We run an aerial delivery service to sites that no road reaches, and we pay for our own repairs. We want a petrol-electric cargo drone with six rotors, moved between jobs in a van by a crew of two.

1. Carry 20 kg, shared between fuel and cargo. With 15 kg of cargo and a full tank it should hover for at least an hour.
2. Generate 6 kW continuously on a 58 V supply, which our test gear is built for.
3. For gusts and climbs, give a short-term thrust of at least 1.8 times the full take-off weight.
4. If the engine stops at any point of a flight, leave two minutes of hovering power to land on.
5. Weigh no more than 40 kg without fuel and cargo.
6. Pack down by hand, without tools, to 1.35 x 1.35 m of floor and 0.95 m of height. Nothing that packs down may come open in flight.
7. Take cargo on a sling ring at one point, at least 300 mm above the ground. Let it go on command, and hold it if power fails.
8. Survive landings of 3 g at full mass on grass and gravel, and work in light rain and dust.
9. Have a stop on the machine and an independent one by radio. Either must cut rotors, engine and fuel.
10. Show the pilot the view ahead and the load below.
11. Rotor supports will get broken. We must be able to change one in the field with hand keys.
12. We expect to take 100 a year. This is a middle-priced working machine; cost matters, but cheap repairs matter more.

The maker should be an established builder of unmanned aircraft, with general metal, plastics, composites and electrical shops, and outside suppliers for castings, forgings, rubber, electronics, engines and finishing.

---

## What must be lifted, and with what power

I allow 36 kg dry, so take-off mass is 56 kg, or 549 N. Each rotor hovers at 92 N. Short bursts at 1.8 times the weight need 165 N each; I size the structure for 200 N.

A 950 mm rotor sweeps 0.71 m². At 92 N its ideal power is about 665 W, so I expect some 920 W at the shaft. With losses, pumps and fans, the supply must give about 6.6 kW. The generator's 6 kW carry about 52.5 kg alone. Above that, two battery packs of 414 Wh together make up the difference. This is the design's main compromise.

## Why the arms hang down

| Choice | Taken | Rejected |
|---|---|---|
| Folding | Down, about a level pin 465 mm from the centre | Sideways: the outer arm is about 600 mm long, but the next hinge is only 465 mm away. Upward: it would stand about 1.3 m high |
| Engine | Under the body | On top: it raises the mass and buries the electronics, while hanging arms need tall legs anyway |
| Radiators | Under the side arms, 580 to 845 mm out | At the body: the rotor's wash starts only 525 mm out |
| Tube joints | Cross-bolted | Bonded: a broken tube would take its metal fittings with it |

The hinge pin is 648 mm above the ground, and the lamp at the arm's end reaches 603 mm from it. That leaves 45 mm, or about 31 mm under the rod antenna on the right arm. Larger rotors would save power, but need longer legs or a wider folded machine. I stop at rotors on a 2,000 mm circle, with about 50 mm between discs.

## One arm at 200 N

The arm is a 40 x 1.5 carbon tube. Where it leaves the root clamp, the moment is 200 N x 0.83 m = 166 N m. The section modulus is 1,683 mm³, so the stress is 99 N/mm².

The clamp sits between two 2 mm aluminium plates. About its middle the moment is 172 N m; over the 54 mm between the plates' mid-planes that is 3.2 kN in the plane of each. Carbon plates would be lighter, but aluminium takes pressed-in nuts directly.

The pin lies 31.5 mm below the tube's axis, so thrust closes the joint's faces. At the hinge the moment is 200 N x 0.535 m = 107 N m. Over some 50 mm between pin and face contact, the pin carries 2.1 kN. Its 8 x 12 bush sees 22 N/mm² against 250 allowed.

The latch therefore holds only the arm's weight: about 2 kg near the rotor, or some 200 N at the catch, and 600 N in a 3 g landing. Its hooks pass 1 mm over centre. A tooth on the lever then snaps into a leaf spring, which a thumb must pull back before the lever can rise.

## Torque needed and torque available

- **Rotors:** hovering takes 3.7 N m at 2,400 rpm; the direct-drive motors are rated at 5. Torque follows thrust, so 165 N takes 6.7 N m against a peak of 8. Two 6001 bearings carry the shaft.
- **Generator:** the crank's 10 N m at 7,000 rpm is 7.3 kW, for 6 kW of electricity.
- **Cargo hook:** 196 N at a lever of about 30 mm is 5.9 N m, against 6 rated and 9 peak. A self-locking worm holds it without power, and the shut hook carries its load straight under the pivot.
- **Folds and blades:** these are moved by hand and by rotation, so they have no motors.

## Engine, fuel and legs

The bought water-cooled twin hangs from four rubber mounts with through bolts, which retain it if the rubber fails. Each cylinder has its own pump and radiator. The left loop also cools the generator controller. Screw clips hold the hoses at the radiators, because with crimped ones a side arm's inner tube couldn't be changed in the field.

The 7-litre tank hangs outside the left legs, away from the mufflers. Its 5 kg of fuel, some 270 mm off centre, make 13 N m. The rotors trim that with about 4 N more on the left arm, 2 N more on each of its neighbours, and as much less on the right.

Legs are 25 x 1.5 carbon tubes leaning 21°. If one skid takes a 3 g landing, each of its legs gets 824 N. Below the brace that bends the leg by 295 N x 69 mm = 20 N m, or 33 N/mm². Above the brace, a landing on one skid also bends the whole frame, which remains to be worked out and tested. Posts between the plates spread the load to both.

## Leads and the stop

Supply and signal leads run inside each arm, snaked to leave slack for the fold. A two-pole main switch separates packs and generator from everything else. A knob on the front box or a separate receiver opens it, which also cuts ignition and fuel pump. A nose camera looks ahead; a three-axis gimbal looks at the load.

## Materials and processes at 100 a year

| Pieces | Material | Process and what it asks |
|---|---|---|
| Plates, tray, engine cradle | 6061 | Laser; flat outlines |
| Fold sleeves, motor pods | 6061 | Extruded, then milled; one constant section |
| Root clamps, straps, hangers | 6061 | Milled; corners to suit the cutter |
| Leg sockets | 6061 | Turned, with the top milled |
| Leg posts, light brackets | 6061 | Sawn from tube and flat bar |
| Hubs, latch levers | 7075 | Milled |
| Hinge and lever pins | 42CrMo4 | Turned and nickel plated |
| Front box and lid | 5052 | Laser and folding |
| Motor shrouds, controller housings, leg tees | PA6-GF30 | Injection moulded; draft and even walls. 400 to 800 of each a year bear the tools |
| Body walls, rod and tank brackets | PA12 | Powder printed; no tool for 100 to 400 a year |
| Fairings; canopy | ASA | Injection moulded; thermoformed |
| Tank | HDPE | Rotationally moulded, with fittings welded on |
| Blade holders | Foam | Laser |

Carbon tubes and blades, motors, speed controllers, generator set, radiators, packs, avionics, gimbal and hook are bought.

## Building it and taking it apart

The landing gear comes first, then tank and tray. The bottom plate slides in from behind with the engine already under it. Posts, distribution board, walls and top plate follow. Each arm is built on a bench, slid between the plates and held by four bolts. Canopy, cooling and blades come next, and the packs and their lid last.

To remove an arm, the crew takes off the canopy, unplugs the leads and undoes those four bolts. A side arm also needs its hose tie opened, its hoses taken off at the radiator's screw clips, and its fan and antenna leads disconnected; the coolant is topped up afterwards.

## Check against the brief

| Need | Result | Verdict |
|---|---|---|
| 20 kg of fuel and cargo | 36 + 20 = 56 kg; hovering takes 3.7 of the motors' rated 5 N m | Met, with battery help above 52.5 kg |
| One hour with 15 kg | About 1.3 h estimated | To be tested |
| 6 kW at 58 V | Generator's rating; cooling at full load not worked out | To be tested |
| 1.8 times weight | 6.7 of 8 N m | To be tested |
| Two minutes after engine failure | Full packs: 3.8 min in theory. After a long hover from 56 kg: about 1.4 min | Missed at the worst point |
| 40 kg empty | 36 kg allowed, not yet weighed | To be tested |
| Packed size | 1.21 x 1.13 x 0.83 m, within 1.35 x 1.35 x 0.95 m | Met |
| No opening in flight | Thrust closes the joint; two-step latch | Missed: no sensor confirms the latch, so one that hasn't snapped in can still take off |
| Cargo point at 300 mm | Hook's underside at 358 mm | Met |
| Release; hold without power | Opening takes 5.9 of 9 N m; a self-locking worm holds | Met |
| 3 g landing | 33 N/mm² in the legs below the brace; the frame above it not worked out | To be tested |
| Rain and dust | Potted speed controllers, but a slotted front box; how to keep spray off the main switch in it has to be worked out | To be tested |
| Two stops | Knob and separate receiver each cut rotors, ignition and fuel pump, but the knob is reached only under the blades | Radio: met. Knob: open |
| Two views | Nose camera, and a gimbal that tilts 90° down | Met |
| Field repair | Outer tube: screws and plugs only. Inner tube: changed together with the fairing bonded to it, and on a side arm with the satellite antenna on that fairing | Met |
| Middle price | Pieces, tools, assembly and spares have to be priced at 100 a year | Not costed |

The 1.4 minutes follow from the shortfall: it fades from 0.6 kW to nothing over about 0.9 h, which takes 0.27 kWh from the packs. Starting at 52.5 kg avoids that. The arms have no damper either, so the crew must lower them onto their stops by hand.

Two needs are still missed, an unlatched arm can fall on the crew, and the stop knob is out of safe reach while the rotors turn. The model below doesn't have the changes for these four faults, and all four hold up its release:

1. **Packs:** two minutes at 6 kW take 0.20 kWh. With the 0.27 above, the packs must yield at least 0.47 kWh, plus what climbs and gusts draw; their size has to be worked out together with the weight it adds.
2. **Folds:** a damper on each must slow the falling arm, sized for the side arms, which also carry radiators. Its torque and its fixing to the sleeves have to be worked out.
3. **Latches:** a switch on each must keep the rotors from starting until the lever's tooth has snapped in, at the cost of six more leads. Its place beside the safety spring, which has to move freely, and the way of its lead into the body have to be worked out.
4. **Stop knob:** it sits 0.59 m up, near the body's middle, and the blades turn at about 0.77 m. It needs a place or an extension that a hand reaches from outside the discs.

design.py (build123d, millimetres) builds the pieces and their assembly, and ends with product, the parts list, where each made piece names the folder of its shop programs. Its other words: bodies: what moves as one, the first standing still; joins: how the copies of a body hold; joints: a tree, each at 0 in the pose drawn; stops: copies that meet at the end of a range; loops: pins that close a linkage; cables: drawn only; order: each copy with the way it comes from, and how far; show: about six seconds of the product at work; limbs: a latch, tab or flap that bends as part of its piece; carries: the load of its use; yearly: how many are made in a year; spec: the ratings, loads, sizes and flows of such a product; drives: what moves each axis; tools: tool points with their payload; balances: it walks, flies, swims or balances. Part 1 of 4:

FILE: design.py
"""Hybrid fuel-electric cargo hexacopter: six folding arms, a liquid-cooled generator set under the body, skids."""

from functools import cache
from math import acos, atan2, cos, degrees, hypot, pi, radians, sin, sqrt, tan

from build123d import *


# ---- Layout. The nose points to -y. Sizes of arm and body count up from the plane of the tubes' axes.
ARMS, ARM_Z, ROTOR_R, FOLD_R = 6, 680, 1000, 465
SIDE_ARMS = (0, 3)
UP, DOWN, RIGHT, LEFT, AFT, FORE = (0, 0, 1), (0, 0, -1), (1, 0, 0), (-1, 0, 0), (0, 1, 0), (0, -1, 0)
CLEAR = {3: 3.4, 4: 4.5, 5: 5.5, 6: 6.6}
PITCH = {3: 0.5, 4: 0.7, 5: 0.8, 6: 1.0, 12: 1.75, 30: 3}
CLINCH_HOLE = {3: 4.2, 4: 5.4}
FITTED_HOLE, PILOT, LEAD_IN, CUTTER_R, SHUT_OFF = 4.2, 2.3, 0.5, 3, 5

# ---- Arm tubes: roll-wrapped carbon, ground to +-0.02. They slide into their seats and are cross-bolted, so that a broken one can be swapped
TUBE_D, TUBE_WALL, SEAT_D, PLUG_D = 40, 1.5, 40.1, 39.8
ROOT_R, TUBE_END_R = 110, 1030
CABLE_PORT_R, CABLE_PORT_D = 864, 22  # under the controller housing; an XT60 plug passes its grommet

NOSE_Y, NOSE_HALF, ARM_FACE, SIDE_X, SIDE_HALF = 200, 48, 110, 176, 48
BAY_HALF, PLATE_T, WALL_T = 26, 2, 2.5
FLOOR_Z, ROOF_Z = ARM_Z - BAY_HALF - PLATE_T, ARM_Z + BAY_HALF + PLATE_T
PEG_D, PEG_IN, EAR_W, EAR_T, EAR_SCREW_Z = 4, 6, 14, 7, 33
HATCH_D = 172  # opening in the top plate, which the board comes out through
CLAMP_L, CLAMP_W, CLAMP_END, CLAMP_WAIST, CLAMP_GAP = 60, 60, 12, 30, 0.3  # root clamps
CLAMP_BOLTS = [(x, y) for x in (-24, 24) for y in (-25, 25)]
CLAMP_FLANGE, CLAMP_PINCH = 7, 25  # two bolts of its own keep a clamp on its tube, so that each arm slides in and out by itself
CLAMP_R, DOWEL_D, DOWEL_L, DOWEL_SEAT = ROOT_R + CLAMP_L / 2, 4, 8, 3.98  # the dowel sets each rotor upright
LEG_POST_D, LEG_POST_WALL, KEY_HOLE = 50, 2, 8.5  # a post over each leg shares its load between the plates; a key reaches the leg's screws through it
MAIN_PORT, MAIN_PORT_D = (0, -124), 40  # cable ways in the bottom plate
HARNESS_PORTS, HARNESS_PORT_D = [(x, y) for x in (-92, 92) for y in (-52, 52)], 20
FUEL_RUN, FUEL_HOSE_D, CLIP_ALONG, CLIP_R, CLIP_REACH, CLIP_T = [(-135, -30), (-80, 33), (0, 76)], 7, (68, 45), 5, 11, 2  # the injection hose is clipped under that plate
MODULE_R, RECEIVER_R, MODULE_EAR, MODULE_EAR_T, MODULE_SIZE, RECEIVER_SIZE = 122, 108, 5, 2, (50, 42, 18), (30, 30, 14)
# Modules on the top plate: bearing from +x, radius and size
MODULES = {"Converter": (-90, MODULE_R, MODULE_SIZE), "Radio link": (90, MODULE_R, MODULE_SIZE),
           "Satellite receiver": (-30, RECEIVER_R, RECEIVER_SIZE), "Stop receiver": (210, RECEIVER_R, RECEIVER_SIZE)}
BOARD_HALF, BOARD_T, BOARD_LIFT = 78, 3, 16  # distribution board
BOARD_HOLES = [(x, y) for x in (-40, 40) for y in (-23, 23)]
PLUG_R, ARM_PLUG, MAIN_PLUG_R, MAIN_PLUG, MAIN_PLUG_X = 55.5, (42, 21, 10), 66, (34, 25, 12), (-13, 13)  # XT90 and QS10 pairs
ARM_PINS, MAIN_PINS, PLUS_LEGS_R = (59, 10.9, 3.8), (71.5, 12, 6), 57  # their legs: radius, spacing, hole. The main plus legs reach further in, and share a slot
MAIN_LEGS = [x + side * MAIN_PINS[1] / 2 for x in MAIN_PLUG_X for side in (-1, 1)]  # minus, plus, plus, minus
SOCKETS = {  # JST PH and VH and XT30 sockets on the board: radius, bearing, and offset across it
    "Right fan": (69, 30, -5), "Right pump": (69, 30, 5), "Left fan": (69, 150, 5), "Left pump": (69, 150, -5), "Engine control": (69, -30, 0), "Light": (59, -30, 5),
    "Gimbal": (69, 210, 6), "Release": (69, 210, -6), "Compass": (68, 90, 6), "Radio": (68, 90, -6), "Receiver": (57, 90, 0), "Flight controller": (44, 90, 0),
    "Converter in": (43.5, -90, 15), "Converter out": (36, -90, -10), "Breaker": (59, -30, -4.5), "Stop": (58, 210, 0),
    **{f"Arm {k + 1}": (50, 60 * k, -14 if k == 4 else 14) for k in range(ARMS)},
}
BOARD_Z = FLOOR_Z + BOARD_LIFT
PILOT_SIZE, PAD_T = (44, 54, 22), 4  # flight controller on its pad
CAMERA_Z, CAMERA_D, CAMERA_L, CAMERA_OUT, NOSE_SCREWS = 26, 14, 9, 10, [(x, PEG_IN - NOSE_Y) for x in (-30, 30)]
# The blocks of nose and tail: half their width, their chin, how far they stand out, and the visor that rises in front of the canopy's skirt
BLOCK_HALF, BLOCK_CHIN, BLOCK_OUT, VISOR_Z, VISOR_GAP = 47, -18, {-1: 13, 1: 7}, {-1: 49, 1: 42}, 0.4
NOSE_PLATE, NOSE_PLATE_OUT, CHEEK_GROOVE, TAIL_FIELD = [(10, -16), (29, 30), (29, 41)], 5, [(16, -14), (25, -14), (36, 14), (27, 14)], (29, -10, 18)
CANOPY_EARS = (0, 2, 3, 5)  # the side walls, which the canopy is screwed to
BOTTLE_AT, BOTTLE_D, BOTTLE_FOOT_D, BOTTLE_H, CAP_WING = (-181, 126), 40, 30, 71, 25
NECK_D, NECK_BORE, NECK_H, FILLER_CAP_D = 30, 24, 10, 46  # screw necks of bottle and tank

# Root fairings: width, height and corner radius of the collar at the body, behind the collar (on slanting arms and on side arms), and at the fold's sleeve
FAIRING_COLLAR, FAIRING_ROOT, SIDE_FAIRING_ROOT, FAIRING_TIP = (76, 60, 6), (60, 49, 5), (48, 48, 11), (44, 44, 21.9)
FAIRING_END_R, COLLAR_L, FAIRING_GAP, FAIRING_WALL, FAIRING_SEAT, FAIRING_SEAT_D = 380, 15, 0.2, 1.8, 10, 40.3
ARM_OPENING, LIP_L, LIP_PLAY = 64.6, 6, 0.3  # a root clamp passes between the walls, whose lips centre the collar

# Canopy, by its inside: the height of its brow at the body's corners from nose to tail, and the corners of its dome's right half
CANOPY_WALL, CANOPY_DRAFT, CANOPY_GAP, TAPE_T, CUSHION_T = 1.8, 4, 0.15, 0.1, 1
BROW_Z = (45, 42, 47, 47, 42, 41)
DOME = [(40, -150, 62), (104, -112, 58), (134, -40, 59), (134, 40, 58), (104, 120, 53), (56, 168, 52), (36, -85, 76), (80, -52, 72), (80, 32, 70), (34, 105, 66), (26, -20, 81), (22, 30, 78)]
# Pointed facets of the right half, seen from above: the corners of each crest with their rise over the dome, then those of its foot, which sink into the dome
FACET_SINK, FACETS = 1, {
    "fang": ([(56, -93, 15), (54, -40, 9)], [(28, -174), (83, -156), (38, -92), (73, -86), (42, -30), (66, -30)]),
    "shoulder": ([(22, 13, 6), (62, -46, 9), (90, -26, 10), (75, 48, 8)], [(4, 22), (58, -60), (94, -38), (102, -20), (76, 58), (24, 26)]),
    "claw": ([(90, -28, 11), (104, -16, 11)], [(116, -132), (80, -42), (116, -18), (98, 0)]),
    "spur": ([(76, 47, 8.5), (92, -22, 10), (107, 26, 8)], [(125, 138), (70, 54), (118, 24), (100, -30), (84, -26)]),
    "blade": ([(130, -30, 12), (132, 52, 11), (162, -36, 7), (162, 38, 7)], [(118, -126), (124, 118), (119, -30), (122, 52), (170, -46), (170, 46)]),
}
REAR_PANEL = ([(27, 112, 3), (52, 168, 3)], [(30, 104), (60, 178)])  # likewise, across the middle
SHIELD_Z, SHIELD_DEPTH, SHIELD_SPREAD, SHIELD_TOP = 80, 20, 1.25, [(20, 14), (36, 58), (25, 84), (0, 101)]  # the boss over the compass
COMPASS_Y, COMPASS_D, COMPASS_H = 58, 50, 10  # taped under that boss

# ---- Fold joint. x counts from the joint's face
SLEEVE_D, SLEEVE_FLAT, SLEEVE_BORE, SHOULDER, CABLE_CHAMFER = 46, 22.4, 37, 5, 1.2
INNER_L, OUTER_L, SLEEVE_BOLTS = 85, 72, (18, 54)
SPINE_Z, RIB_W, RIB_Z, KEEL_W, KEEL_Z = 23.5, 12, 38, 26, -39
HINGE_Z, KNUCKLE_R, KNUCKLE_CORNER, KNUCKLE_W, FORK_PLAY, HEEL_L, FORK_ROOF = -31.5, 7, 6, 12, 0.2, 18, -21.5
HINGE_PIN_D, HINGE_BUSH_D, FOLD_ANGLE = 8, 10, 90
TAB_UNDER, TAB_UNDER_Z = (52, 64), -31  # the lug under the outer sleeve
PIVOT, LUG_R, LEVER_PIN_D = (5.5, 28.5), 5.5, 5
CATCH_REACH, PAST_CENTRE, CATCH_D, POST_L = 19, 1, 5, 11  # hooks and catch pin
# The catch pin's ends are eccentric: it is turned until the hooks draw 0.15, twice the pins' play, and fixed with retaining compound. Less is drawn
CATCH_BODY, CATCH_SEAT, CATCH_THROW, CATCH_SLOT, LATCH_DRAW = 6, 6.1, 0.4, (1.5, 1.2), 0.04
CATCH = (PIVOT[0] - CATCH_REACH, PIVOT[1] + PAST_CENTRE)
LEVER_L, LEVER_W, LEVER_TOP, LEVER_SLOT, CHEEK_L, CHEEK_R, HOOK_W, LEVER_ANGLE = 90, 24, 13, 12.4, 27, 4.5, 7.5, 116
LEVER_UNDER, BRIDGE_W, BRIDGE_START = RIB_Z - PIVOT[1], 12, 35  # a slim bridge runs from the cheeks to the post, and a finger hooks under it
# A square tooth on the lever's tail snaps through a window of the safety spring, and comes out only when a thumb pulls the spring's tab back
TOOTH_W, TOOTH_REACH, TOOTH_PLAY = 6, 2, 0.3
SPRING_T, SPRING_W, SPRING_R, SPRING_SCREW_Z, SPRING_TAP = 0.3, 12, 1.2, 26.5, 7
SPRING_FOOT, SPRING_ROOT, SPRING_LEGS, SPRING_BEND, SPRING_PULL = 23.2, 29.5, (21.8, 9), 60, 10
SPRING_WINDOW = (RIB_Z - TOOTH_PLAY, PIVOT[1] + LEVER_TOP + TOOTH_PLAY)

# ---- Motor pod and motor. x counts from the rotor's axis
POD_L, POD_TOP, WING_T, WING_R, POD_NECK, POD_BOLTS = 90, 24.5, 5, 48, 32, (-30, 16)
FOOT_X, FOOT_W, FOOT_Z, FOOT_T, FOOT_WEB = (-26, 30), 44, -38, 4, 10
FOOT_HOLES = [(x, y) for x in (-19, 23) for y in (-16, 16)]
BANDS, BAND_W, BAND_R, BAND_CUTTER, BAND_ANGLES = (-16, 2), 2, 21.8, 20, (-40, 15)  # two grooves on each side; they run out as a disc cutter leaves them
MOTOR_D, MOTOR_H, STATOR_D, STATOR_TEETH, CORE_Z, SHAFT_D = 98, 44, 90, 36, (13, 36), 12
MOTOR_HOLES = [(x, y) for x in (-23, 23) for y in (-30, 30)]
BEARING_D, BEARING_W, BEARING_Z = 28, 8, (5, 28)  # two 6001 bearings
HOUSING_R, HOUSING_TOP, HOUSING_W, HOUSING_WALL, BOSS_TOP = (832, 946), 47, 48, 1.6, 12
TONGUE_Y, TONGUE_TOP, TONGUE_R, TONGUE_DRAFT = (22.6, 24.4), 19.3, 965, 0.2  # they tuck under the motor's table
HOUSING_BELT, HOUSING_CORNER, LAMP_COLLAR = 19, 1, 4
# A fixed shroud stands round the bell and runs on into the housing, which two screws hold on each side of its neck. Sizes at its rim
SHROUD_R, SHROUD_Z, SHROUD_WALL, SHROUD_DRAFT, NECK_HALF, NECK_X, NECK_TOP = 52.2, (22.5, 67), 1.5, 1, 31.5, (-72, -57), 38.5
SEAM_X, SEAM_Z, SEAM_BOSS_D, SEAM_DEPTH = -66, (26.5, 34.5), 6, 11
SHROUD_PILOTS, PILOT_R = (-100, 0, 100), 50.3  # lugs of the motor's base centre it; between them air comes in, which leaves by the neck
# The speed controller is screwed under the housing's roof; its fins fill a notch in that roof, in the rotor's wash
ESC_R, ESC_SIZE, ESC_SCREW, ESC_TAP, FIN_COUNT, FIN_ROW, FIN_H, FIN_T = 887, (74, 32, 17), 32, 6, 12, 54, 7, 1.5
SUPPLY_PLUG_R, SUPPLY_PLUG, SIGNAL_PLUG_R, PHASE_PLUG_R, PHASE_PLUG = 860.5, (8, 15.5, 8), 868.5, 878, (20, 22, 8)  # XT60 and MR60 pairs under it
STRAP_W, STRAP_T, STRAP_HALF, STRAP_EAR, STRAP_SCREW, STRAP_GAP = 10, 3, 32, 4, 28, 0.5

# ---- Propeller
HUB_Z, HUB_T, HUB_HALF, HUB_END, HUB_CORNER = POD_TOP + MOTOR_H, 16, 16, 50, 13
HUB_PLATE_T, HUB_WAIST, HUB_CHAMFER, BOLT_WELL, SCREW_WELL = 9.5, 28, 1, (16, 5.5), (8, 4.5)  # the plate's wells sink the heads: diameter and depth
HUB_HOLES, PILLAR_HOLES, PILLAR_HALF, PILLAR_TAP = [(x, y) for x in (-12, 12) for y in (-8, 8)], (-10, 10), 8, 9.5
BLADE_PIVOT, BLADE_BOLT_D, BLADE_BOLT_THREAD, ROOT_T, ROOT_HALF, ROOT_L, TOE_IN = 35, 8, 11, 9.2, 14, 26, 2
SHOULDER_SEAT = 4  # the ground shoulder of a blade's bolt stands in hub and hub plate, so that its thread bears no shear
BLADE_BUSH_D, BLADE_BUSH_L, FLANGE_D, FLANGE_T, ROOT_PLAY = 10, 5.5, 15, 1, 0.8  # flanged bushes
WAVE_D, WAVE_T = (8.4, 14), 0.3  # a wave washer presses each blade up against the plate
FORK_GAP = ROOT_T + 2 * FLANGE_T + ROOT_PLAY
BLADE_BOLT_GRIP = HUB_PLATE_T - BOLT_WELL[1] + FORK_GAP + SHOULDER_SEAT
PILLAR_Y = BLADE_PIVOT - CUTTER_R * (1 / cos(radians(TOE_IN)) - 1) - (ROOT_HALF + (PILLAR_HALF - CUTTER_R) * sin(radians(TOE_IN))) / cos(radians(TOE_IN))
# Blade sections: span, leading edge, trailing edge, thickness, pitch
BLADE_ROWS = [(20, 13, -13, 6.4, 0), (45, 19, -23, 7.8, 8), (70, 25, -33, 7.8, 14), (100, 31, -42, 7.6, 16), (135, 34, -46, 7.4, 15), (175, 33, -43, 6.6, 13),
              (220, 30, -39, 5.8, 11), (270, 26, -34, 5, 9.5), (320, 22, -29, 4.2, 8.5), (370, 18, -24, 3.3, 7.5), (410, 14, -19, 2.6, 6.5), (430, 9, -16, 2, 6.5), (440, 1, -12, 1.6, 6.5)]
NOSE_FULLNESS, TAIL_FULLNESS, CAMBER, ROOT_BLEND = 0.45, 0.4, 0.035, 62  # the camber is a share of the chord; the root runs out into the aerofoil
# Blade holder, with its throat toward +x: the corners of its outline and their radii, the blades' window (half width, sill, lintel), and the eyes that let its jaws give
HOLDER_T, HOLDER_GRIP, HOLDER_WINDOW, HOLDER_EYES, HOLDER_EYE_D = 20, 39, (62, 56, 108), [(-29, -17), (-9, -35), (-15, 31), (8, 32)], 15  # the eyes are as small as a laser cuts them in this foam
HOLDER_OUTLINE = [(72, 118, 12), (-72, 118, 12), (-76, 36, 20), (-38, -60, 12), (30, -60, 30), (74, -42, 14), (70, -14, 10), (8, -14, 0), (8, 14, 0), (76, 14, 10)]
HOLDERS = {1: (745, 0), 2: (730, 180), 4: (720, 180), 5: (760, 0)}  # arm: radius, and which way the throat faces

# ---- Radiators, under the side arms
RADIATOR_R, RADIATOR_SIZE, RADIATOR_TOP, HANGER_R, HANGER_HALF, HANGER_BOLT = 712, (265, 144, 36), -46, (608, 814), 68, 62
HANGER_FOOT, HANGER_TAP = 5, 8
FAN_R, FAN_SIZE, FAN_T, FAN_HOLES = 780, 120, 32, 105  # standard 120 mm fan frame
TIE_R, HOSE_D = 365, 12
SADDLE_R, SADDLE_L, SADDLE_T, SADDLE_BOLT_Z, MAST_D, MAST_Z = 214, 24, 4, -29, 22, (34, 90)
ROD_AT, ROD_D, ROD_R = (-36, -22), 20, (840, 1082)

# ---- Landing gear. Heights on a leg count along it from the skid's axis
SKID_X, SKID_Z, SKID_L, SKID_D, SKID_TEE_D, CAP_D = 371, 16, 700, 22, 27.8, 32  # it lands on the rubber caps, and the skids spring
LEG_Y, LEG_D, LEG_LEAN, BAR_D, GEAR_WALL, TEE_WALL, COLLAR_WALL, BOND = 85, 25, 21, 16, 1.5, 3, 4, 0.2
SKID_WALL, TRAY_BAR_WALL, BRACE_Z, TRAY_Z, TRAY_T = 2, 3, 80, 438, 2.5
BAR_Z, DECK_Z = TRAY_Z - BAR_D / 2, TRAY_Z + TRAY_T
LEG_FOOT, LEG_FOOT_BOLT, SKID_TEE_H, SKID_TEE_L, TEE_H, TEE_REACH, TEE_SCREW, TEE_EAR, BAR_SHORT = 15, 32, 47, 60, 42, 50, 39, 14.5, 18
SOCKET_HEAD_D, SOCKET_HEAD, SOCKET_D, SOCKET_L, SOCKET_BOLT = 50, 14, 32, 50, 34
SOCKET_HOLES = [(x, y) for x in (-12, 12) for y in (-14, 14)]


def up_leg(z):
    """How far along a leg the height z lies."""
    return (z - SKID_Z) / cos(radians(LEG_LEAN))


def leg_x(z):
    """How far from the middle a leg's axis lies at the height z."""
    return SKID_X - (z - SKID_Z) * tan(radians(LEG_LEAN))


LEG_TOP = up_leg(FLOOR_Z)
LEG_BOLTS = (LEG_FOOT_BOLT, up_leg(BRACE_Z), up_leg(BAR_Z), LEG_TOP - SOCKET_BOLT)

# ---- Tray and what it carries
TRAY_HALF, TRAY_BOLT_X = (186, 150), 140
LATTICE_X, LATTICE_Y, LATTICE_W, LATTICE_RAKE = (110, 152), (-54, -18, 18, 54), 25, 6  # raked slots in the right side of the tray
BOX_HALF, BOX_Y, BOX_H, BOX_T, BOX_R, LID_LIP = 103.5, (-148.5, -70), 174, 1.5, 1.5, 16
BOX_FEET = [(x, y) for x in (-93, 93) for y in (-134, -103)]
LID_SCREWS, LID_SCREW_Y = (28, 146), -141
PACK_SIZE, PACK_STRAP = (168, 66, 52), (25, 1.5)  # two packs of fourteen cells
SHELF_Z, BREAKER_SIZE, BREAKER_SCREW = 139, (70, 56, 64), 25  # over the packs
PACK_PLUG_AT, PLUG_SEAT, PLUG_GRIP = (-10, 33), 6, 0.04  # the packs plug into the breaker's sides: height over its middle, depth and interference
GENERATOR_PORT, GENERATOR_PORT_D = (84, 152), 24  # in the box's back
BUTTON_AT, BUTTON_D, BUTTON_STROKE, BUTTON_HOLE, KNOB_D = (14, 50.5), 12, 4, 16, 24  # the knob on the right wall is pulled to switch on and struck to stop
LIGHT_L, LIGHT_H, LIGHT_AXIS, BRACKET_SIZE, BRACKET_FOOT, BRACKET_SCREW, BRACKET_TAP = 156, 20, 17, (28, 18, 28), 7, 7, 9  # the brackets are screwed to the lid from behind
LIGHT_Y = BOX_Y[0] - BOX_R - BOX_T - BRACKET_SIZE[1] / 2
BRACKET_SLOT = (16, 5, 3, 22)  # length, width, depth, height
GIMBAL_Y, PAN_Z, CAMERA_AXIS, BARREL_D, BARREL_X, ROLL_AT, WHIP_AT, WHIP_L = -136, -42, -82, 18, (-22, 4), (8, 16), (166, 50), 272
HOOK_PIVOT_Z, HOOK_DEPTH, HOOK_ANGLE = -43, 29, 90  # cargo release
# Units on the tray: place, size, and the x of their two screws
TRAY_UNITS = {"Engine control unit": ((0, 122), (70, 52, 22), 22), "Ignition coil": ((-130, 52), (46, 28, 30), 15), "Fuel pump": ((-145, -40), (46, 64, 34), 15),
              "Generator controller": ((0, 57), (110, 54, 32), 24)}
PUMP_AT, PUMP_SCREW, HOOK_SCREW = (125, 126), 14, 22

# ---- Generator set, about its crank's middle
ENGINE_AT, ENGINE_PAD, CRADLE_T, DAMPER_H = (0, 38, 540), 83, 4, 25
ENGINE_HOLES = [(x, y) for x in (-32, 32) for y in (-26, 26)]
DAMPERS, DAMPER_D, DAMPER_HOLE = [(x, y) for x in (-62, 62) for y in (-12, 78)], 25, 16
CUSHION_H, DAMPER_SLEEVE_D, DAMPER_FLANGE = 9, 9, 1.5  # the cradle lies on rubber, which a steel flange and a through bolt carry
GUARD_R, GUARD_Y, GUARD_T, SHIELD_GAP = 65, (-99, -46), 1.2, 3  # the generator's guard and the mufflers' heat shields
MUFFLER_X, THROTTLE_AT, SERVO_Z, HORN_L, THROTTLE_ANGLE, LINK_X, LINK_T = 63, (62, 26), -38, 14, 80, 21, 2

# ---- Fuel tank, on the left legs: x outward from them, z along them
TANK_IN, TANK_OUT, TANK_Z, TANK_HALF, TANK_CORNER, TANK_WALL = 19, (80, 92), (196, 615), 150, 26, 3
TANK_RIBS, TANK_MOUNTS, TANK_TAB, FILLER, FILLER_D, FILLER_H, OUTLET = (-85, 85), (365, 520), 34, (55, 100), 46, 18, (112, 236)
# It hangs in rubber, which lets it swell, by bosses that are welded on outside its whole wall
TANK_BOSS_D, TANK_BOSS_H, TAB_T, TAB_HOLE, MOUNT_LIP, MOUNT_BORE = 26, 10, 5, 20, 3, 8


# ======== Features that many pieces share

def block(x0, x1, y0, y1, z0, z1, mode=Mode.ADD, corner=0, along=Axis.Z):
    """A box between its faces, with the edges along one axis rounded."""
    box = Solid.make_box(abs(x1 - x0), abs(y1 - y0), abs(z1 - z0), Plane((min(x0, x1), min(y0, y1), min(z0, z1))))
    add(box.fillet(corner, box.edges().filter_by(along)) if corner else box, mode=mode)


def rod(a, b, d, mode=Mode.ADD, d_end=None):
    """A cylinder or a cone from a to b."""
    run = Vector(b) - Vector(a)
    plane = Plane(a, z_dir=run)
    add(Solid.make_cone(d / 2, d_end / 2, run.length, plane) if d_end else Solid.make_cylinder(d / 2, run.length, plane), mode=mode)


def bore(a, b, d, d_end=None):
    rod(a, b, d, Mode.SUBTRACT, d_end)


def mouth(at, inward, d, size=LEAD_IN):
    """The lead-in chamfer of a bore."""
    bore(at, Vector(at) + Vector(inward) * size, d + 2 * size, d)


def tapped(at, inward, d, depth):
    """A blind tapped hole, with its core drilled on by two pitches."""
    at, inward = Vector(at), Vector(inward)
    bore(at, at + inward * depth, d)
    bore(at, at + inward * (depth + 2 * PITCH[d]), d - PITCH[d])


def outline(points, radii=0):
    """A closed outline as a face; radii rounds every corner, or each by its own radius."""
    radii = radii if isinstance(radii, (list, tuple)) else [radii] * len(points)
    face = Face(Wire.make_polygon([Vector(*p) for p in points]))
    for point, radius in zip(points, radii):
        if radius:
            face = face.fillet_2d(radius, [face.vertices().sort_by_distance(Vector(*point))[0]])
    return face if face.normal_at().Z > 0 else -face


def slab(face, plane, start, end, mode=Mode.ADD):
    """A flat face laid on a plane, and extruded between two offsets from it."""
    extrude(plane.offset(start) * face, amount=end - start, dir=plane.z_dir, mode=mode)


def turned(points, mode=Mode.ADD):
    """A solid of revolution about z, from its (radius, z) outline."""
    revolve(Plane.XZ * outline(points), Axis.Z, mode=mode)


def polar(r, angle, across=0):
    a = radians(angle)
    return r * cos(a) - across * sin(a), r * sin(a) + across * cos(a)


def both(points):
    """An outline that is symmetric about its second axis, from its right half."""
    return points + [(-u, v) for u, v in reversed(points)]


def barb(a, b, d=8):
    """A hose barb from a to its tip b."""
    a, b = Vector(a), Vector(b)
    rod(a, b, d)
    rod(b + (a - b).normalized() * 6, b, d + 1.5, d_end=d - 0.5)


# ======== Standard parts

def hexagon(flats, z0, z1, mode=Mode.ADD):
    slab(outline([polar(flats / sqrt(3), 60 * k) for k in range(6)]), Plane.XY, z0, z1, mode)


@cache
def make_screw(standard, d, length):
    with BuildPart() as screw:
        r = d / 2
        if standard == "ISO4762":
            head, top, key = {3: 2.75, 4: 3.5, 5: 4.25, 6: 5}[d], d, {3: 2.5, 4: 3, 5: 4, 6: 5}[d]
            turned([(0, -length), (r, -length), (r, 0), (head, 0), (head, 0.9 * d), (head - 0.1 * d, top), (0, top)])
        elif standard == "ISO7380":
            top, key = 0.55 * d, {3: 2, 4: 2.5, 5: 3}[d]
            turned([(0, -length), (r, -length), (r, 0), (0.95 * d, 0), (0.95 * d, 0.1 * d), (0.75 * d, 0.38 * d), (0.4 * d, top), (0, top)])
        else:
            top, key = 2.4, 2
            turned([(0, -length), (0.3, -length), (r, 2.3 - length), (r, 0), (2.75, 0), (2.75, 1.4), (1.8, top), (0, top)])
        hexagon(key, top - 0.4 * d, top, Mode.SUBTRACT)
    return screw.part


@cache
def make_nut(d, flats, high, collar=0):
    with BuildPart() as nut:
        hexagon(flats, 0, high)
        if collar:
            rod((0, 0, high), (0, 0, high + collar), 0.94 * flats)
        bore((0, 0, 0), (0, 0, high + collar), d)
    return nut.part


@cache
def make_ring(inside, outside, high):
    with BuildPart() as ring:
        turned([(inside / 2, 0), (outside / 2, 0), (outside / 2, high), (inside / 2, high)])
    return ring.part


@cache
def make_clinch_nut(d):
    body, high, shank = {3: 3.15, 4: 3.95}[d], d / 2, CLINCH_HOLE[d] / 2
    with BuildPart() as nut:
        turned([(d / 2, -0.9), (shank, -0.9), (shank, 0), (body, 0), (body, high), (d / 2, high)])
    return nut.part


@cache
def make_e_clip(groove, outside, thick):
    with BuildPart() as clip:
        turned([(groove / 2, 0), (outside / 2, 0), (outside / 2, thick), (groove / 2, thick)])
        block(0, outside, -0.42 * groove, 0.42 * groove, 0, thick, Mode.SUBTRACT)
    return clip.part


@cache
def make_dowel():
    r = DOWEL_D / 2
    with BuildPart() as dowel:
        turned([(0, 0), (r - 0.4, 0), (r, 0.4), (r, DOWEL_L - 0.4), (r - 0.4, DOWEL_L), (0, DOWEL_L)])
    return dowel.part


@cache
def make_blade_bush():
    """Its flange lies on z = 0."""
    inside, outside, end = BLADE_BOLT_D / 2 + 0.01, BLADE_BUSH_D / 2 + 0.04, FLANGE_T - BLADE_BUSH_L
    with BuildPart() as bush:
        turned([(inside, end), (outside - 0.3, end), (outside, end + 0.5), (outside, 0), (FLANGE_D / 2, 0), (FLANGE_D / 2, FLANGE_T), (inside, FLANGE_T)])
    return bush.part


def make_wave_spring():
    inside, outside, high = WAVE_D[0] / 2, WAVE_D[1] / 2, ROOT_PLAY + 0.2
    with BuildPart() as spring:
        turned([(inside, 0), (inside + 0.8, 0), (outside, high - WAVE_T), (outside, high), (outside - 0.8, high), (inside, WAVE_T)])
    return spring.part


def make_blade_bolt():
    grip, r = BLADE_BOLT_GRIP, BLADE_BOLT_D / 2 - 0.02  # ISO 7379 shoulder, 8 f9
    with BuildPart() as bolt:
        turned([(0, -grip - BLADE_BOLT_THREAD), (3, -grip - BLADE_BOLT_THREAD), (3, -grip), (r, -grip), (r, 0), (6.5, 0), (6.5, 5), (6, 5.5), (0, 5.5)])
        hexagon(4, 2.2, 5.5, Mode.SUBTRACT)
    return bolt.part


@cache
def make_grommet(d, sheet):
    r = d / 2
    with BuildPart() as grommet:
        turned([(r - 1.5, -1.5), (r + 2, -1.5), (r + 2, 0), (r, 0), (r, sheet), (r + 2, sheet), (r + 2, sheet + 1.5), (r - 1.5, sheet + 1.5)])
    return grommet.part


@cache
def make_flanged_sleeve(inside, outside, length, flange, thick):
    """It stands on z = 0."""
    with BuildPart() as sleeve:
        turned([(inside / 2, -thick), (flange / 2, -thick), (flange / 2, 0), (outside / 2, 0), (outside / 2, length), (inside / 2, length)])
    return sleeve.part


def make_hose_clip():
    """A cushioned P-clip that hangs under z = 0, about its screw; the hose runs along x."""
    with BuildPart() as clip:
        block(-6, 6, -6, CLIP_REACH, -CLIP_T, 0)
        rod((-6, CLIP_REACH, -CLIP_R - 0.1), (6, CLIP_REACH, -CLIP_R - 0.1), 2 * CLIP_R)
        bore((-6, CLIP_REACH, -CLIP_R - 0.1), (6, CLIP_REACH, -CLIP_R - 0.1), FUEL_HOSE_D)
        bore((0, 0, -CLIP_T), (0, 0, 0), CLEAR[4])
    return clip.part


def make_tube_grommet():
    """A grommet as it sits in the wall of an arm tube, which runs along x."""
    outside, inside = TUBE_D / 2, TUBE_D / 2 - TUBE_WALL
    with BuildPart() as grommet:
        for d, low, high in ((CABLE_PORT_D + 4, outside, outside + 1.5), (CABLE_PORT_D, inside, outside), (CABLE_PORT_D + 4, inside - 1.5, inside)):
            add(Solid.make_cylinder(d / 2, TUBE_D) & Rot(0, 90, 0) * Pos(0, 0, -d) * make_ring(2 * low, 2 * high, 2 * d))
        bore((0, 0, 0), (0, 0, TUBE_D), CABLE_PORT_D - 3)
    return grommet.part


# ======== Centre body

def body_corners(inset=0):
    """The body's twelve corners, anticlockwise from the right arm, moved in by inset."""
    shoulder = (NOSE_HALF + ARM_FACE * cos(radians(30)), NOSE_Y - ARM_FACE * sin(radians(30)))
    half = both([(SIDE_X, SIDE_HALF), shoulder, (NOSE_HALF, NOSE_Y)])
    corners = [Vector(x, y) for x, y in half + [(-x, -y) for x, y in half]]
    inward = [(b - a).normalized().rotate(Axis.Z, 90) for a, b in zip(corners, corners[1:] + corners[:1])]
    moved = [p + (m + n) * (inset / (1 + m.dot(n))) for p, m, n in zip(corners, inward[-1:] + inward, inward)]
    return [(p.X, p.Y) for p in moved]


def wall_frame(k):
    """The middle of the body's face between arms k and k + 1, with x pointing outward."""
    (x0, y0), (x1, y1) = body_corners()[2 * k:2 * k + 2]
    return Pos((x0 + x1) / 2, (y0 + y1) / 2) * Rot(0, 0, degrees(atan2(y1 - y0, x1 - x0)) - 90)


def spot(place, *point):
    return tuple((place * Pos(*point)).position)


def pegs(k):
    return [spot(wall_frame(k), -PEG_IN, y, 0)[:2] for y in (-40, 40)]


def clamp_bolts():
    return [polar(CLAMP_R + x, 60 * k, y) for k in range(ARMS) for x, y in CLAMP_BOLTS]


def module_screws():
    return [polar(r, bearing, side * (size[1] / 2 + MODULE_EAR)) for bearing, r, size in MODULES.values() for side in (-1, 1)]


def leg_tops():
    return [(s * leg_x(FLOOR_Z), t * LEG_Y) for s in (-1, 1) for t in (-1, 1)]


def socket_screws():
    return [(u + x, v + y) for u, v in leg_tops() for x, y in SOCKET_HOLES]


def clip_places():
    """A clip beside each straight of the injection hose, with x along it."""
    return [Pos(x0, y0) * Rot(0, 0, degrees(atan2(y1 - y0, x1 - x0))) * Pos(along, -CLIP_REACH) for (x0, y0), (x1, y1), along in zip(FUEL_RUN, FUEL_RUN[1:], CLIP_ALONG)]


def clip_screws():
    return [spot(place, 0, 0, 0)[:2] for place in clip_places()]


def holes(points, d):
    with Locations(*points):
        Circle(d / 2, mode=Mode.SUBTRACT)


def make_bottom_plate():
    with BuildPart() as plate:
        with BuildSketch():
            add(outline(body_corners(), 3))
            with Locations(BOTTLE_AT):
                SlotCenterPoint((14, -5), (0, 0), 32)
            holes([BOTTLE_AT], 12.5)
            holes(clamp_bolts() + clip_screws(), CLINCH_HOLE[4])
            holes(NOSE_SCREWS, CLEAR[3])
            holes(socket_screws(), CLEAR[4])
            holes(DAMPERS, CLEAR[6])
            holes(BOARD_HOLES, CLINCH_HOLE[3])
            holes([p for k in range(ARMS) for p in pegs(k)], CLEAR[PEG_D])
            holes([MAIN_PORT], MAIN_PORT_D)
            holes(HARNESS_PORTS, HARNESS_PORT_D)
            holes([(0, 0)], 70)
        extrude(amount=PLATE_T)
    return plate.part


def make_top_plate():
    with BuildPart() as plate:
        with BuildSketch():
            add(outline(body_corners(), 3))
            holes([(0, 0)], HATCH_D)
            holes(clamp_bolts(), CLEAR[4])
            holes([p for k in range(ARMS) for p in pegs(k)], CLEAR[PEG_D])
            holes(module_screws(), CLINCH_HOLE[3])
            with Locations(*[wall_frame(k) for k in CANOPY_EARS]):
                RectangleRounded(2 * (CANOPY_WALL + EAR_T) + 0.6, EAR_W + 0.6, 0.5, mode=Mode.SUBTRACT)
            holes(socket_screws(), KEY_HOLE)
            holes([polar(RECEIVER_R, a) for a in (30, 150)], 28)
        extrude(amount=PLATE_T)
    return plate.part


def make_leg_post():
    with BuildPart() as post:
        tube(LEG_POST_D, LEG_POST_WALL, 2 * BAY_HALF)
    return post.part


def make_root_clamp():
    """Half a clamp, from the tube's axis up to the plate."""
    x, y, end, waist = CLAMP_L / 2, CLAMP_W / 2, CLAMP_L / 2 - CLAMP_END, CLAMP_WAIST / 2
    half = [(x, y), (end, y), (end, waist), (-end, waist), (-end, y), (-x, y)]
    with BuildPart() as clamp:
        block(-x, x, -y, y, CLAMP_GAP, CLAMP_FLANGE, corner=2)
        slab(outline(half + [(-u, -v) for u, v in half], [2, 2, 7.5, 7.5, 2, 2] * 2), Plane.XY, CLAMP_FLANGE, BAY_HALF)
        bore((-x, 0, 0), (x, 0, 0), TUBE_D)
        for u, v in CLAMP_BOLTS + [(0, side * CLAMP_PINCH) for side in (-1, 1)]:
            bore((u, v, 0), (u, v, BAY_HALF), CLEAR[4])
        bore((0, 0, 0), (0, 0, BAY_HALF), DOWEL_SEAT)
    return clamp.part


def canopy_screw(k):
    """Where a screw bears on the canopy's skirt, z pointing out."""
    lean = (EAR_SCREW_Z - BAY_HALF - PLATE_T) * tan(radians(CANOPY_DRAFT))
    return wall_frame(k) * Pos(-lean, 0, EAR_SCREW_Z) * Rot(0, 90 - CANOPY_DRAFT, 0)


def arm_face(k):
    """How far from the middle the body's face stands at arm k."""
    return max(x * cos(radians(60 * k)) + y * sin(radians(60 * k)) for x, y in body_corners())


def rounded(w, h, corner, less=0):
    """A fairing's section, made smaller all round by less."""
    return outline(both([(w / 2 - less, less - h / 2), (w / 2 - less, h / 2 - less)]), corner - less)


def wall(k):
    """The wall between arms k and k + 1: a lip in each fairing's collar, pegs for the plates, and on the side walls an ear for the canopy."""
    frame, opening = wall_frame(k), ARM_OPENING / 2
    apex = polar(opening / sin(radians(30)), 60 * k + 30)
    reach = [apex, polar(300, 60 * k, opening), polar(300, 60 * k + 60, -opening)]
    upright, top = Plane(frame), BAY_HALF + PLATE_T
    side = Plane(frame.position, x_dir=upright.x_dir, z_dir=-upright.y_dir)
    slab(outline(body_corners(), 3), Plane.XY, -BAY_HALF, BAY_HALF)
    slab(outline(body_corners(WALL_T)), Plane.XY, -BAY_HALF, BAY_HALF, Mode.SUBTRACT)
    for arm in (k % ARMS, (k + 1) % ARMS):
        across, face = Plane(Rot(0, 0, 60 * arm) * Plane.YZ.location), arm_face(arm)
        slab(rounded(*FAIRING_COLLAR, FAIRING_WALL + LIP_PLAY + 0.1) & Face.make_rect(100, 2 * BAY_HALF), across, face - 1, face + 0.5)
        loft([across.offset(face + out) * rounded(*FAIRING_COLLAR, FAIRING_WALL + LIP_PLAY + less) for out, less in ((0.5, 0.1), (LIP_L - 2, 0.2), (LIP_L, 1))], ruled=True)
    slab(outline(reach), Plane.XY, -2 * BAY_HALF, 2 * BAY_HALF, Mode.INTERSECT)
    for x, y in pegs(k):
        rod((x, y, -BAY_HALF), (x, y, BAY_HALF), 8.4)
        rod((x, y, -top), (x, y, top), PEG_D)
    if k in CANOPY_EARS:
        back, lean = -CANOPY_WALL - EAR_T, 9 * tan(radians(CANOPY_DRAFT))
        ear = [(-1, 16), (-1, BAY_HALF), (-CANOPY_WALL, BAY_HALF), (-CANOPY_WALL, top), (-CANOPY_WALL - lean, top + 9), (back, top + 9), (back, 24)]
        slab(outline(ear), side, -EAR_W / 2, EAR_W / 2)
        bore(spot(canopy_screw(k), 0, 0, 0), spot(canopy_screw(k), 0, 0, -14), PILOT)


@cache
def make_side_wall(k):
    with BuildPart() as side:
        wall(k)
    return side.part


def end_face(way):
    """The body's face at the nose (-1) or the tail (1), with y up and z pointing out."""
    return Plane((0, way * NOSE_Y, 0), x_dir=(-way, 0, 0), z_dir=(0, way, 0))


def end_block(way):
    """The hollow block that stands out of nose or tail, with bevelled sides, a raked chin and a sloping visor."""
    out, top, t = BLOCK_OUT[way], VISOR_Z[way], WALL_T
    for less, mode in ((0, Mode.ADD), (t, Mode.SUBTRACT)):
        back = outline(both([(BLOCK_HALF - less, less - BAY_HALF), (BLOCK_HALF - less, top - less)]), 4 - less)
        front = outline(both([(BLOCK_HALF - 5 - less, BLOCK_CHIN + less), (BLOCK_HALF - 5 - less, top - 5 - less)]), 4 - less)
        loft([end_face(way).offset(-0.5 if less else 0) * back, end_face(way).offset(out - less) * front], mode=mode)
    slab(outline(both([(BLOCK_HALF + 1, BAY_HALF - 0.2), (BLOCK_HALF + 1, top + 1)])), end_face(way), -1, VISOR_GAP, Mode.SUBTRACT)
    slab(outline(both([(24, -16), (24, BAY_HALF)]), [4, 0, 0, 4]), end_face(way), -t, 0, Mode.SUBTRACT)


def make_nose_housing():
    face, out = end_face(-1), BLOCK_OUT[-1]
    with BuildPart() as nose:
        wall(4)
        end_block(-1)
        plate = both(NOSE_PLATE)
        loft([face.offset(out - 0.5) * outline(plate, 2), face.offset(out + NOSE_PLATE_OUT) * outline([(0.84 * u, 0.9 * v + 1) for u, v in plate], 2)])
        for side in (-1, 1):
            slab(outline([(side * u, v) for u, v in CHEEK_GROOVE], 1.5), face, out - 1.3, out + NOSE_PLATE_OUT, Mode.SUBTRACT)
        block(-10, 10, -NOSE_Y - CAMERA_OUT, -NOSE_Y - out + 1, CAMERA_Z - 10, CAMERA_Z + 10)
        bore((0, -NOSE_Y, CAMERA_Z), (0, -NOSE_Y - out - NOSE_PLATE_OUT, CAMERA_Z), CAMERA_D + 0.3)
        mouth((0, -NOSE_Y - out - NOSE_PLATE_OUT, CAMERA_Z), AFT, CAMERA_D + 0.3, 1)
        for x, y in NOSE_SCREWS:
            rod((x, y, -BAY_HALF), (x, y, 12 - BAY_HALF), 8.4)
            bore((x, y, -BAY_HALF), (x, y, 12 - BAY_HALF), PILOT)
    return nose.part


def make_tail_panel():
    (half, low, high), out = TAIL_FIELD, BLOCK_OUT[1]
    with BuildPart() as tail:
        wall(1)
        end_block(1)
        slab(outline(both([(half, low), (half, high)]), 2), end_face(1), out - 1.2, out, Mode.SUBTRACT)
    return tail.part


def make_nose_camera():
    with BuildPart() as camera:
        block(-9.5, 9.5, 0, CAMERA_L, -9.5, 9.5, corner=2, along=Axis.Y)  # 19 mm micro camera
        rod((0, 0, 0), (0, -7, 0), CAMERA_D)
        bore((0, -7, 0), (0, -6, 0), CAMERA_D - 3, 6)
    return camera.part


@cache
def canopy_lumps(sunk):
    """The convex solids that make up the canopy's inside: the dome on its skirt, which sunk lengthens, the boss, the rear panel and the facets."""
    def lump(points, sides=(-1, 1)):
        return ConvexPolyhedron(list({(side * x, y, z) for x, y, z in points for side in sides}), mode=Mode.PRIVATE).clean().solid()

    def skirt(z, corner):
        return (*body_corners(CANOPY_WALL / cos(draft) + (z - roof) * tan(draft))[corner], z)

    def on_dome(crest, foot):
        return [(x, y, rise + max(point.Z for point, _ in dome.shell().find_intersection_points(Axis((x, y, 0), UP)))) for x, y, rise in crest + [(*p, -FACET_SINK) for p in foot]]

    draft, roof = radians(CANOPY_DRAFT), BAY_HALF + PLATE_T
    dome = lump(DOME + [skirt(z, k - 3) for k, brow in enumerate(BROW_Z) for z in (roof + CANOPY_GAP - sunk, brow)])
    boss = lump([(spread * x, COMPASS_Y + spread * (y - COMPASS_Y), z) for x, y in SHIELD_TOP for spread, z in ((1, SHIELD_Z), (SHIELD_SPREAD, SHIELD_Z - SHIELD_DEPTH))])
    return [dome, boss, lump(on_dome(*REAR_PANEL))] + [lump(on_dome(*facet), [side]) for facet in FACETS.values() for side in (-1, 1)]


def canopy_body(sunk):
    with BuildPart() as solid:
        add(canopy_lumps(sunk))
    return solid.part


def make_canopy():
    """The sheet lies round each edge of the tool in a radius of its own thickness."""
    with BuildPart() as canopy:
        for lump in canopy_lumps(1):
            add(offset(lump, CANOPY_WALL, mode=Mode.PRIVATE))
        add(canopy_body(1), mode=Mode.SUBTRACT)
        split(bisect_by=Plane.XY.offset(BAY_HALF + PLATE_T + CANOPY_GAP))
        for at, inward, d in canopy_holes():
            bore(Vector(at) - Vector(inward), Vector(at) + Vector(inward) * 4, d)
    return canopy.part


def canopy_holes():
    """Place, direction and size of the holes for the screws, and of two open notches for the antenna leads."""
    screws = [(spot(canopy_screw(k), 0, 0, 0), tuple(-Plane(canopy_screw(k)).z_dir), CLEAR[3]) for k in CANOPY_EARS]
    return screws + [((s * (SIDE_X - 0.2), 0, EAR_SCREW_Z - 2), (-s, 0, 0), 8) for s in (-1, 1)]


def make_compass():
    """It hangs under z = 0."""
    r = COMPASS_D / 2
    with BuildPart() as compass:
        turned([(0, 0), (r, 0), (r, 3 - COMPASS_H), (r - 3, -COMPASS_H), (0, -COMPASS_H)])
    return compass.part


def fairing_start(k):
    return arm_face(k) + FAIRING_GAP


def fairing_body(k, less=0):
    """The fairing of arm k as a solid, from its collar's rim; with less, its inside."""
    length, step, root = FAIRING_END_R - fairing_start(k), COLLAR_L - less, SIDE_FAIRING_ROOT if k in SIDE_ARMS else FAIRING_ROOT
    end, tip = (length - FAIRING_SEAT, FAIRING_TIP[0] / 2 - FAIRING_SEAT_D / 2 - 0.25) if less else (length, 0)
    with BuildPart() as solid:
        loft([Plane.YZ.offset(x) * rounded(*FAIRING_COLLAR, less + x * tan(radians(1))) for x in (0, step)])
        loft([Plane.YZ.offset(step) * rounded(*root, less), Plane.YZ.offset(end) * rounded(*FAIRING_TIP, tip)])
        shoulder = solid.faces().filter_by(Axis.X).sort_by(Axis.X)[1]
        fillet(shoulder.edges(), 1 if less else 2)
        if less:
            rod((end, 0, 0), (length, 0, 0), FAIRING_SEAT_D + 0.25, d_end=FAIRING_SEAT_D)
    return solid.part


@cache
def make_fairing(k):
    with BuildPart() as fairing:
        add(fairing_body(k))
        add(fairing_body(k, FAIRING_WALL), mode=Mode.SUBTRACT)
    return fairing.part


def board_corners():
    return [polar(BOARD_HALF / cos(radians(15)), 15 + 30 * k) for k in range(12)]


def make_distribution_board():
    with BuildPart() as board:
        with BuildSketch():
            add(outline(board_corners()))
            holes(BOARD_HOLES, 3.2)
            holes([polar(ARM_PINS[0], 60 * k, side * ARM_PINS[1] / 2) for k in range(ARMS) for side in (-1, 1)], ARM_PINS[2])
            holes([(x, -MAIN_PINS[0]) for x in MAIN_LEGS[::3]], MAIN_PINS[2])
            with Locations((0, -PLUS_LEGS_R)):
                SlotCenterToCenter(2 * MAIN_LEGS[2], MAIN_PINS[2], mode=Mode.SUBTRACT)
        extrude(amount=BOARD_T)
    return board.part


@cache
def make_unit(size, screws=(), d=3, fins=0):
    """A cased electronic unit that stands on z = 0, with tapped holes in its base."""
    x, y, high = size[0] / 2, size[1] / 2, size[2]
    with BuildPart() as unit:
        block(-x, x, -y, y, 0, high, corner=4)
        chamfer(unit.faces().sort_by(Axis.Z)[-1].edges(), 1)
        for k in range(fins):
            u = (k - (fins - 1) / 2) * (size[0] - 12) / fins
            block(u - 1.2, u + 1.2, -y, y, high - 4, high, Mode.SUBTRACT)
        for u in screws:
            bore((u, 0, 0), (u, 0, 8), d)
    return unit.part


@cache
def make_module(size, fins=0):
    """A case with a screw ear on each side."""
    ear = size[1] / 2 + MODULE_EAR
    with BuildPart() as module:
        add(make_unit(size, fins=fins))
        block(-6, 6, -ear - MODULE_EAR, ear + MODULE_EAR, 0, MODULE_EAR_T, corner=4)
        for y in (-ear, ear):
            bore((0, y, 0), (0, y, MODULE_EAR_T), CLEAR[3])
    return module.part


@cache
def make_plug(size):
    """A mated pair of keyed power connectors, along x."""
    long, y, high = size[0], size[1] / 2, size[2]
    with BuildPart() as plug:
        slab(outline([(-y, 0), (y - 2.5, 0), (y, 2.5), (y, high - 2.5), (y - 2.5, high), (-y, high)]), Plane.YZ, 0, long)
        block(long / 2, long / 2 + 0.6, -y, y, high - 0.6, high, Mode.SUBTRACT)
    return plug.part

def make_damping_pad():
    x, y = PILOT_SIZE[0] / 2, PILOT_SIZE[1] / 2
    with BuildPart() as pad:
        with BuildSketch():
            RectangleRounded(2 * x, 2 * y, 4)
            RectangleRounded(x, y, 4, mode=Mode.SUBTRACT)
        extrude(amount=PAD_T)
    return pad.part


def make_header_bottle():
    """It widens from its foot to a round shoulder."""
    r, foot, neck, shoulder = BOTTLE_D / 2, BOTTLE_FOOT_D / 2, NECK_D / 2, BOTTLE_H - 8
    with BuildPart() as bottle:
        revolve(Plane.XZ * outline([(0, -9), (6, -9), (6, 0), (foot, 0), (r, shoulder), (neck, BOTTLE_H), (neck, BOTTLE_H + NECK_H), (0, BOTTLE_H + NECK_H)], [0, 0, 0, 2, 10, 0, 0, 0]), Axis.Z)
        barb((0, 0, -9), (0, 0, -22))
        turned([(0, 3), (foot - 2, 3), (r - 2.5, shoulder - 1), (NECK_BORE / 2, BOTTLE_H), (NECK_BORE / 2, BOTTLE_H + NECK_H), (0, BOTTLE_H + NECK_H)], Mode.SUBTRACT)
        bore((0, 0, -22), (0, 0, 3), 5)
    return bottle.part


def make_coolant_cap():
    """A pressure cap, from its rim: a low dome with two wings to turn it by."""
    r = BOTTLE_D / 2
    with BuildPart() as cap:
        revolve(Plane.XZ * outline([(0, 0), (r, 0), (r, NECK_H + 1), (0, NECK_H + 3)], [0, 0, 3, 0]), Axis.Z)
        slab(outline([(-CAP_WING - 6, 0), (0, -r), (CAP_WING + 6, 0), (0, r)], [6, 12, 6, 12]), Plane.XY, NECK_H - 4, NECK_H)
        bore((0, 0, 0), (0, 0, NECK_H), NECK_D)
    return cap.part


def make_fuel_cap():
    """A ribbed screw cap, from its rim; its gasket lies on the neck's lip."""
    d = FILLER_CAP_D
    with BuildPart() as cap:
        turned([(0, NECK_H), (NECK_D / 2, NECK_H), (NECK_D / 2, 0), (d / 2, 0), (d / 2, 9), (d / 2 - 3, 12), (0, 13)])
        for k in range(10):
            x, y = polar(d / 2 + 2, 36 * k)
            bore((x, y, 0), (x, y, 13), 7)
    return cap.part


# ======== Arms

def tube(d, wall, length):
    rod((0, 0, 0), (length, 0, 0), d)
    bore((0, 0, 0), (length, 0, 0), d - 2 * wall)


INNER_TUBE = (ROOT_R, FOLD_R - SHOULDER, [FOLD_R - x for x in SLEEVE_BOLTS])
OUTER_TUBE = (FOLD_R + SHOULDER, TUBE_END_R, [FOLD_R + x for x in SLEEVE_BOLTS] + [ROTOR_R + x for x in POD_BOLTS])


def arm_tube(start, end, bolts):
    tube(TUBE_D, TUBE_WALL, end - start)
    for r in bolts:
        bore((r - start, -TUBE_D, 0), (r - start, TUBE_D, 0), FITTED_HOLE)


def make_inner_tube():
    with BuildPart() as inner:
        arm_tube(*INNER_TUBE)
        bore((CLAMP_R - ROOT_R, 0, 0), (CLAMP_R - ROOT_R, 0, -TUBE_D), DOWEL_D + 0.1)
    return inner.part


def make_outer_tube():
    x = CABLE_PORT_R - OUTER_TUBE[0]
    with BuildPart() as outer:
        arm_tube(*OUTER_TUBE)
        bore((x, 0, 0), (x, 0, TUBE_D), CABLE_PORT_D)
    return outer.part


def ring_section():
    Circle(SLEEVE_D / 2)
    Rectangle(2 * SLEEVE_FLAT, SLEEVE_D, mode=Mode.INTERSECT)


def sleeve_section():
    """The extrusion that both halves of the fold are cut from."""
    with BuildSketch() as section:
        ring_section()
        add(outline(both([(RIB_W / 2, 0), (RIB_W / 2, RIB_Z)])))
        add(outline(both([(KEEL_W / 2, KEEL_Z), (KEEL_W / 2, 0)])))
        Circle(SLEEVE_BORE / 2, mode=Mode.SUBTRACT)
    return section.sketch


def sleeve(way, length, side_view):
    """Half a fold joint that runs from its face toward way: the extrusion, cut to its side view, with seat and bolt holes."""
    slab(sleeve_section(), Plane.YZ, -way * KNUCKLE_R, way * length)
    slab(side_view, Plane.XZ, -SLEEVE_D, SLEEVE_D, Mode.INTERSECT)
    bore((way * SHOULDER, 0, 0), (way * length, 0, 0), SEAT_D)
    mouth((way * length, 0, 0), (-way, 0, 0), SEAT_D)
    mouth((0, 0, 0), (way, 0, 0), SLEEVE_BORE, CABLE_CHAMFER)
    for x in SLEEVE_BOLTS:
        bore((way * x, -SLEEVE_D, 0), (way * x, SLEEVE_D, 0), FITTED_HOLE)


def inner_side_view():
    (cx, cz), top, post, r = CATCH, HINGE_Z + KNUCKLE_R, POST_L - INNER_L, CUTTER_R
    points = [(0, SPINE_Z), (cx + 5.5, SPINE_Z), (cx + 5.5, cz + 5), (cx - 5.5, cz + 5), (cx - 5.5, SPINE_Z), (post, SPINE_Z), (post, RIB_Z), (-INNER_L, RIB_Z),
              (-INNER_L, -SPINE_Z), (-HEEL_L, -SPINE_Z), (-HEEL_L + 7, KEEL_Z), (KNUCKLE_R, KEEL_Z), (KNUCKLE_R, top), (0, top)]
    return outline(points, [0, r, 5, 5, r, r, 2, 0, 0, 6, 4, KNUCKLE_R, KNUCKLE_CORNER, 0])


def make_inner_sleeve():
    (cx, cz), slot = CATCH, (KNUCKLE_W + FORK_PLAY) / 2
    with BuildPart() as inner:
        sleeve(-1, INNER_L, inner_side_view())
        block(KEEL_Z - HINGE_Z, 20, -slot, slot, FORK_ROOF, -50, Mode.SUBTRACT, CUTTER_R, Axis.X)
        bore((0, -KEEL_W, HINGE_Z), (0, KEEL_W, HINGE_Z), HINGE_PIN_D)
        mouth((0, KEEL_W / 2, HINGE_Z), (0, -1, 0), HINGE_PIN_D)
        bore((cx, -RIB_W, cz - CATCH_THROW), (cx, RIB_W, cz - CATCH_THROW), CATCH_SEAT)
        tapped((-INNER_L, 0, SPRING_SCREW_Z), (1, 0, 0), 3, SPRING_TAP)
    return inner.part


def outer_side_view():
    (px, pz), top, (t0, t1) = PIVOT, HINGE_Z + KNUCKLE_R, TAB_UNDER
    points = [(0, pz + LUG_R), (px + LUG_R, pz + LUG_R), (px + LUG_R, SPINE_Z), (OUTER_L, SPINE_Z), (OUTER_L, -SPINE_Z), (t1 + 2, -SPINE_Z), (t1, TAB_UNDER_Z), (t0, TAB_UNDER_Z),
              (t0 - 2, -SPINE_Z), (HEEL_L, -SPINE_Z), (HEEL_L - 7, KEEL_Z), (-KNUCKLE_R, KEEL_Z), (-KNUCKLE_R, top), (0, top)]
    return outline(points, [2, LUG_R, CUTTER_R, 0, 0, 6, 2, 2, 6, 6, 3, KNUCKLE_R + 1, KNUCKLE_CORNER, 0])


def make_outer_sleeve():
    px, pz = PIVOT
    with BuildPart() as outer:
        sleeve(1, OUTER_L, outer_side_view())
        for side in (-1, 1):
            block(-10, 30, side * KNUCKLE_W / 2, side * KEEL_W, -SPINE_Z, -50, Mode.SUBTRACT)
        bore((0, -KEEL_W, HINGE_Z), (0, KEEL_W, HINGE_Z), HINGE_BUSH_D)
        bore((px, -RIB_W, pz), (px, RIB_W, pz), LEVER_PIN_D)
    return outer.part


PINS = {"hinge": (HINGE_PIN_D, KEEL_W, 6, 12), "lever": (LEVER_PIN_D, LEVER_W, 4, 8)}  # hole, grip, DIN 6799 groove, head
PIN_PLAY, PIN_HEAD, GROOVE_W, PIN_TIP = 0.04, 2, 0.9, 2


def pin_profile(kind):
    """(radius, z) from the tip to the head, which bears at z = 0."""
    d, grip, groove, head = PINS[kind]
    r, end = (d - PIN_PLAY) / 2, -grip - GROOVE_W - PIN_TIP
    return [(r - LEAD_IN, end), (r, end + LEAD_IN), (r, -grip - GROOVE_W), (groove / 2, -grip - GROOVE_W), (groove / 2, -grip), (r, -grip), (r, 0), (head / 2, 0), (head / 2, PIN_HEAD)]


@cache
def make_pin(kind):
    profile = pin_profile(kind)
    with BuildPart() as pin:
        turned([(0, profile[0][1]), *profile, (0, PIN_HEAD)])
    return pin.part


def make_catch_pin():
    """About its body's axis; the ends lie toward +x, and one has a slot for a screwdriver."""
    end, (wide, deep) = LEVER_W / 2, CATCH_SLOT
    with BuildPart() as pin:
        rod((0, 0, -RIB_W / 2), (0, 0, RIB_W / 2), CATCH_BODY)
        rod((CATCH_THROW, 0, -end), (CATCH_THROW, 0, end), CATCH_D)
        block(-CATCH_BODY, CATCH_BODY, -wide / 2, wide / 2, end - deep, end, Mode.SUBTRACT)
    return pin.part


def lever_tooth():
    """Its side view: square on top, where the spring holds it, and sloped underneath, where it pushes the spring aside."""
    tip = -LEVER_L - TOOTH_REACH
    return outline([(-LEVER_L, LEVER_TOP), (tip, LEVER_TOP), (tip, LEVER_TOP - 0.8), (-LEVER_L, LEVER_UNDER)])


def lever_side():
    """The side view of cheeks and bridge. The nose's corner stops on the sleeve when the lever is open."""
    flank, r, swing = LATCH_DRAW - CATCH_REACH - CATCH_D / 2, CUTTER_R, radians(LEVER_ANGLE)
    nose = (PIVOT[1] - SPINE_Z + LEVER_TOP * cos(swing)) / sin(swing)
    points = [(nose, LEVER_TOP), (-LEVER_L, LEVER_TOP), (-LEVER_L, LEVER_UNDER), (-CHEEK_L - 4, LEVER_UNDER), (-CHEEK_L - 1, -CHEEK_R), (flank - 1, -CHEEK_R), (flank, -2),
              (flank, 4.5), (flank + HOOK_W, 4.5), (flank + HOOK_W, -CHEEK_R), (CHEEK_R + 1.5, -CHEEK_R)]
    return outline(points, [0, 0, 0, r, 2, 0, 0, r, r, 1, CHEEK_R - 0.5])
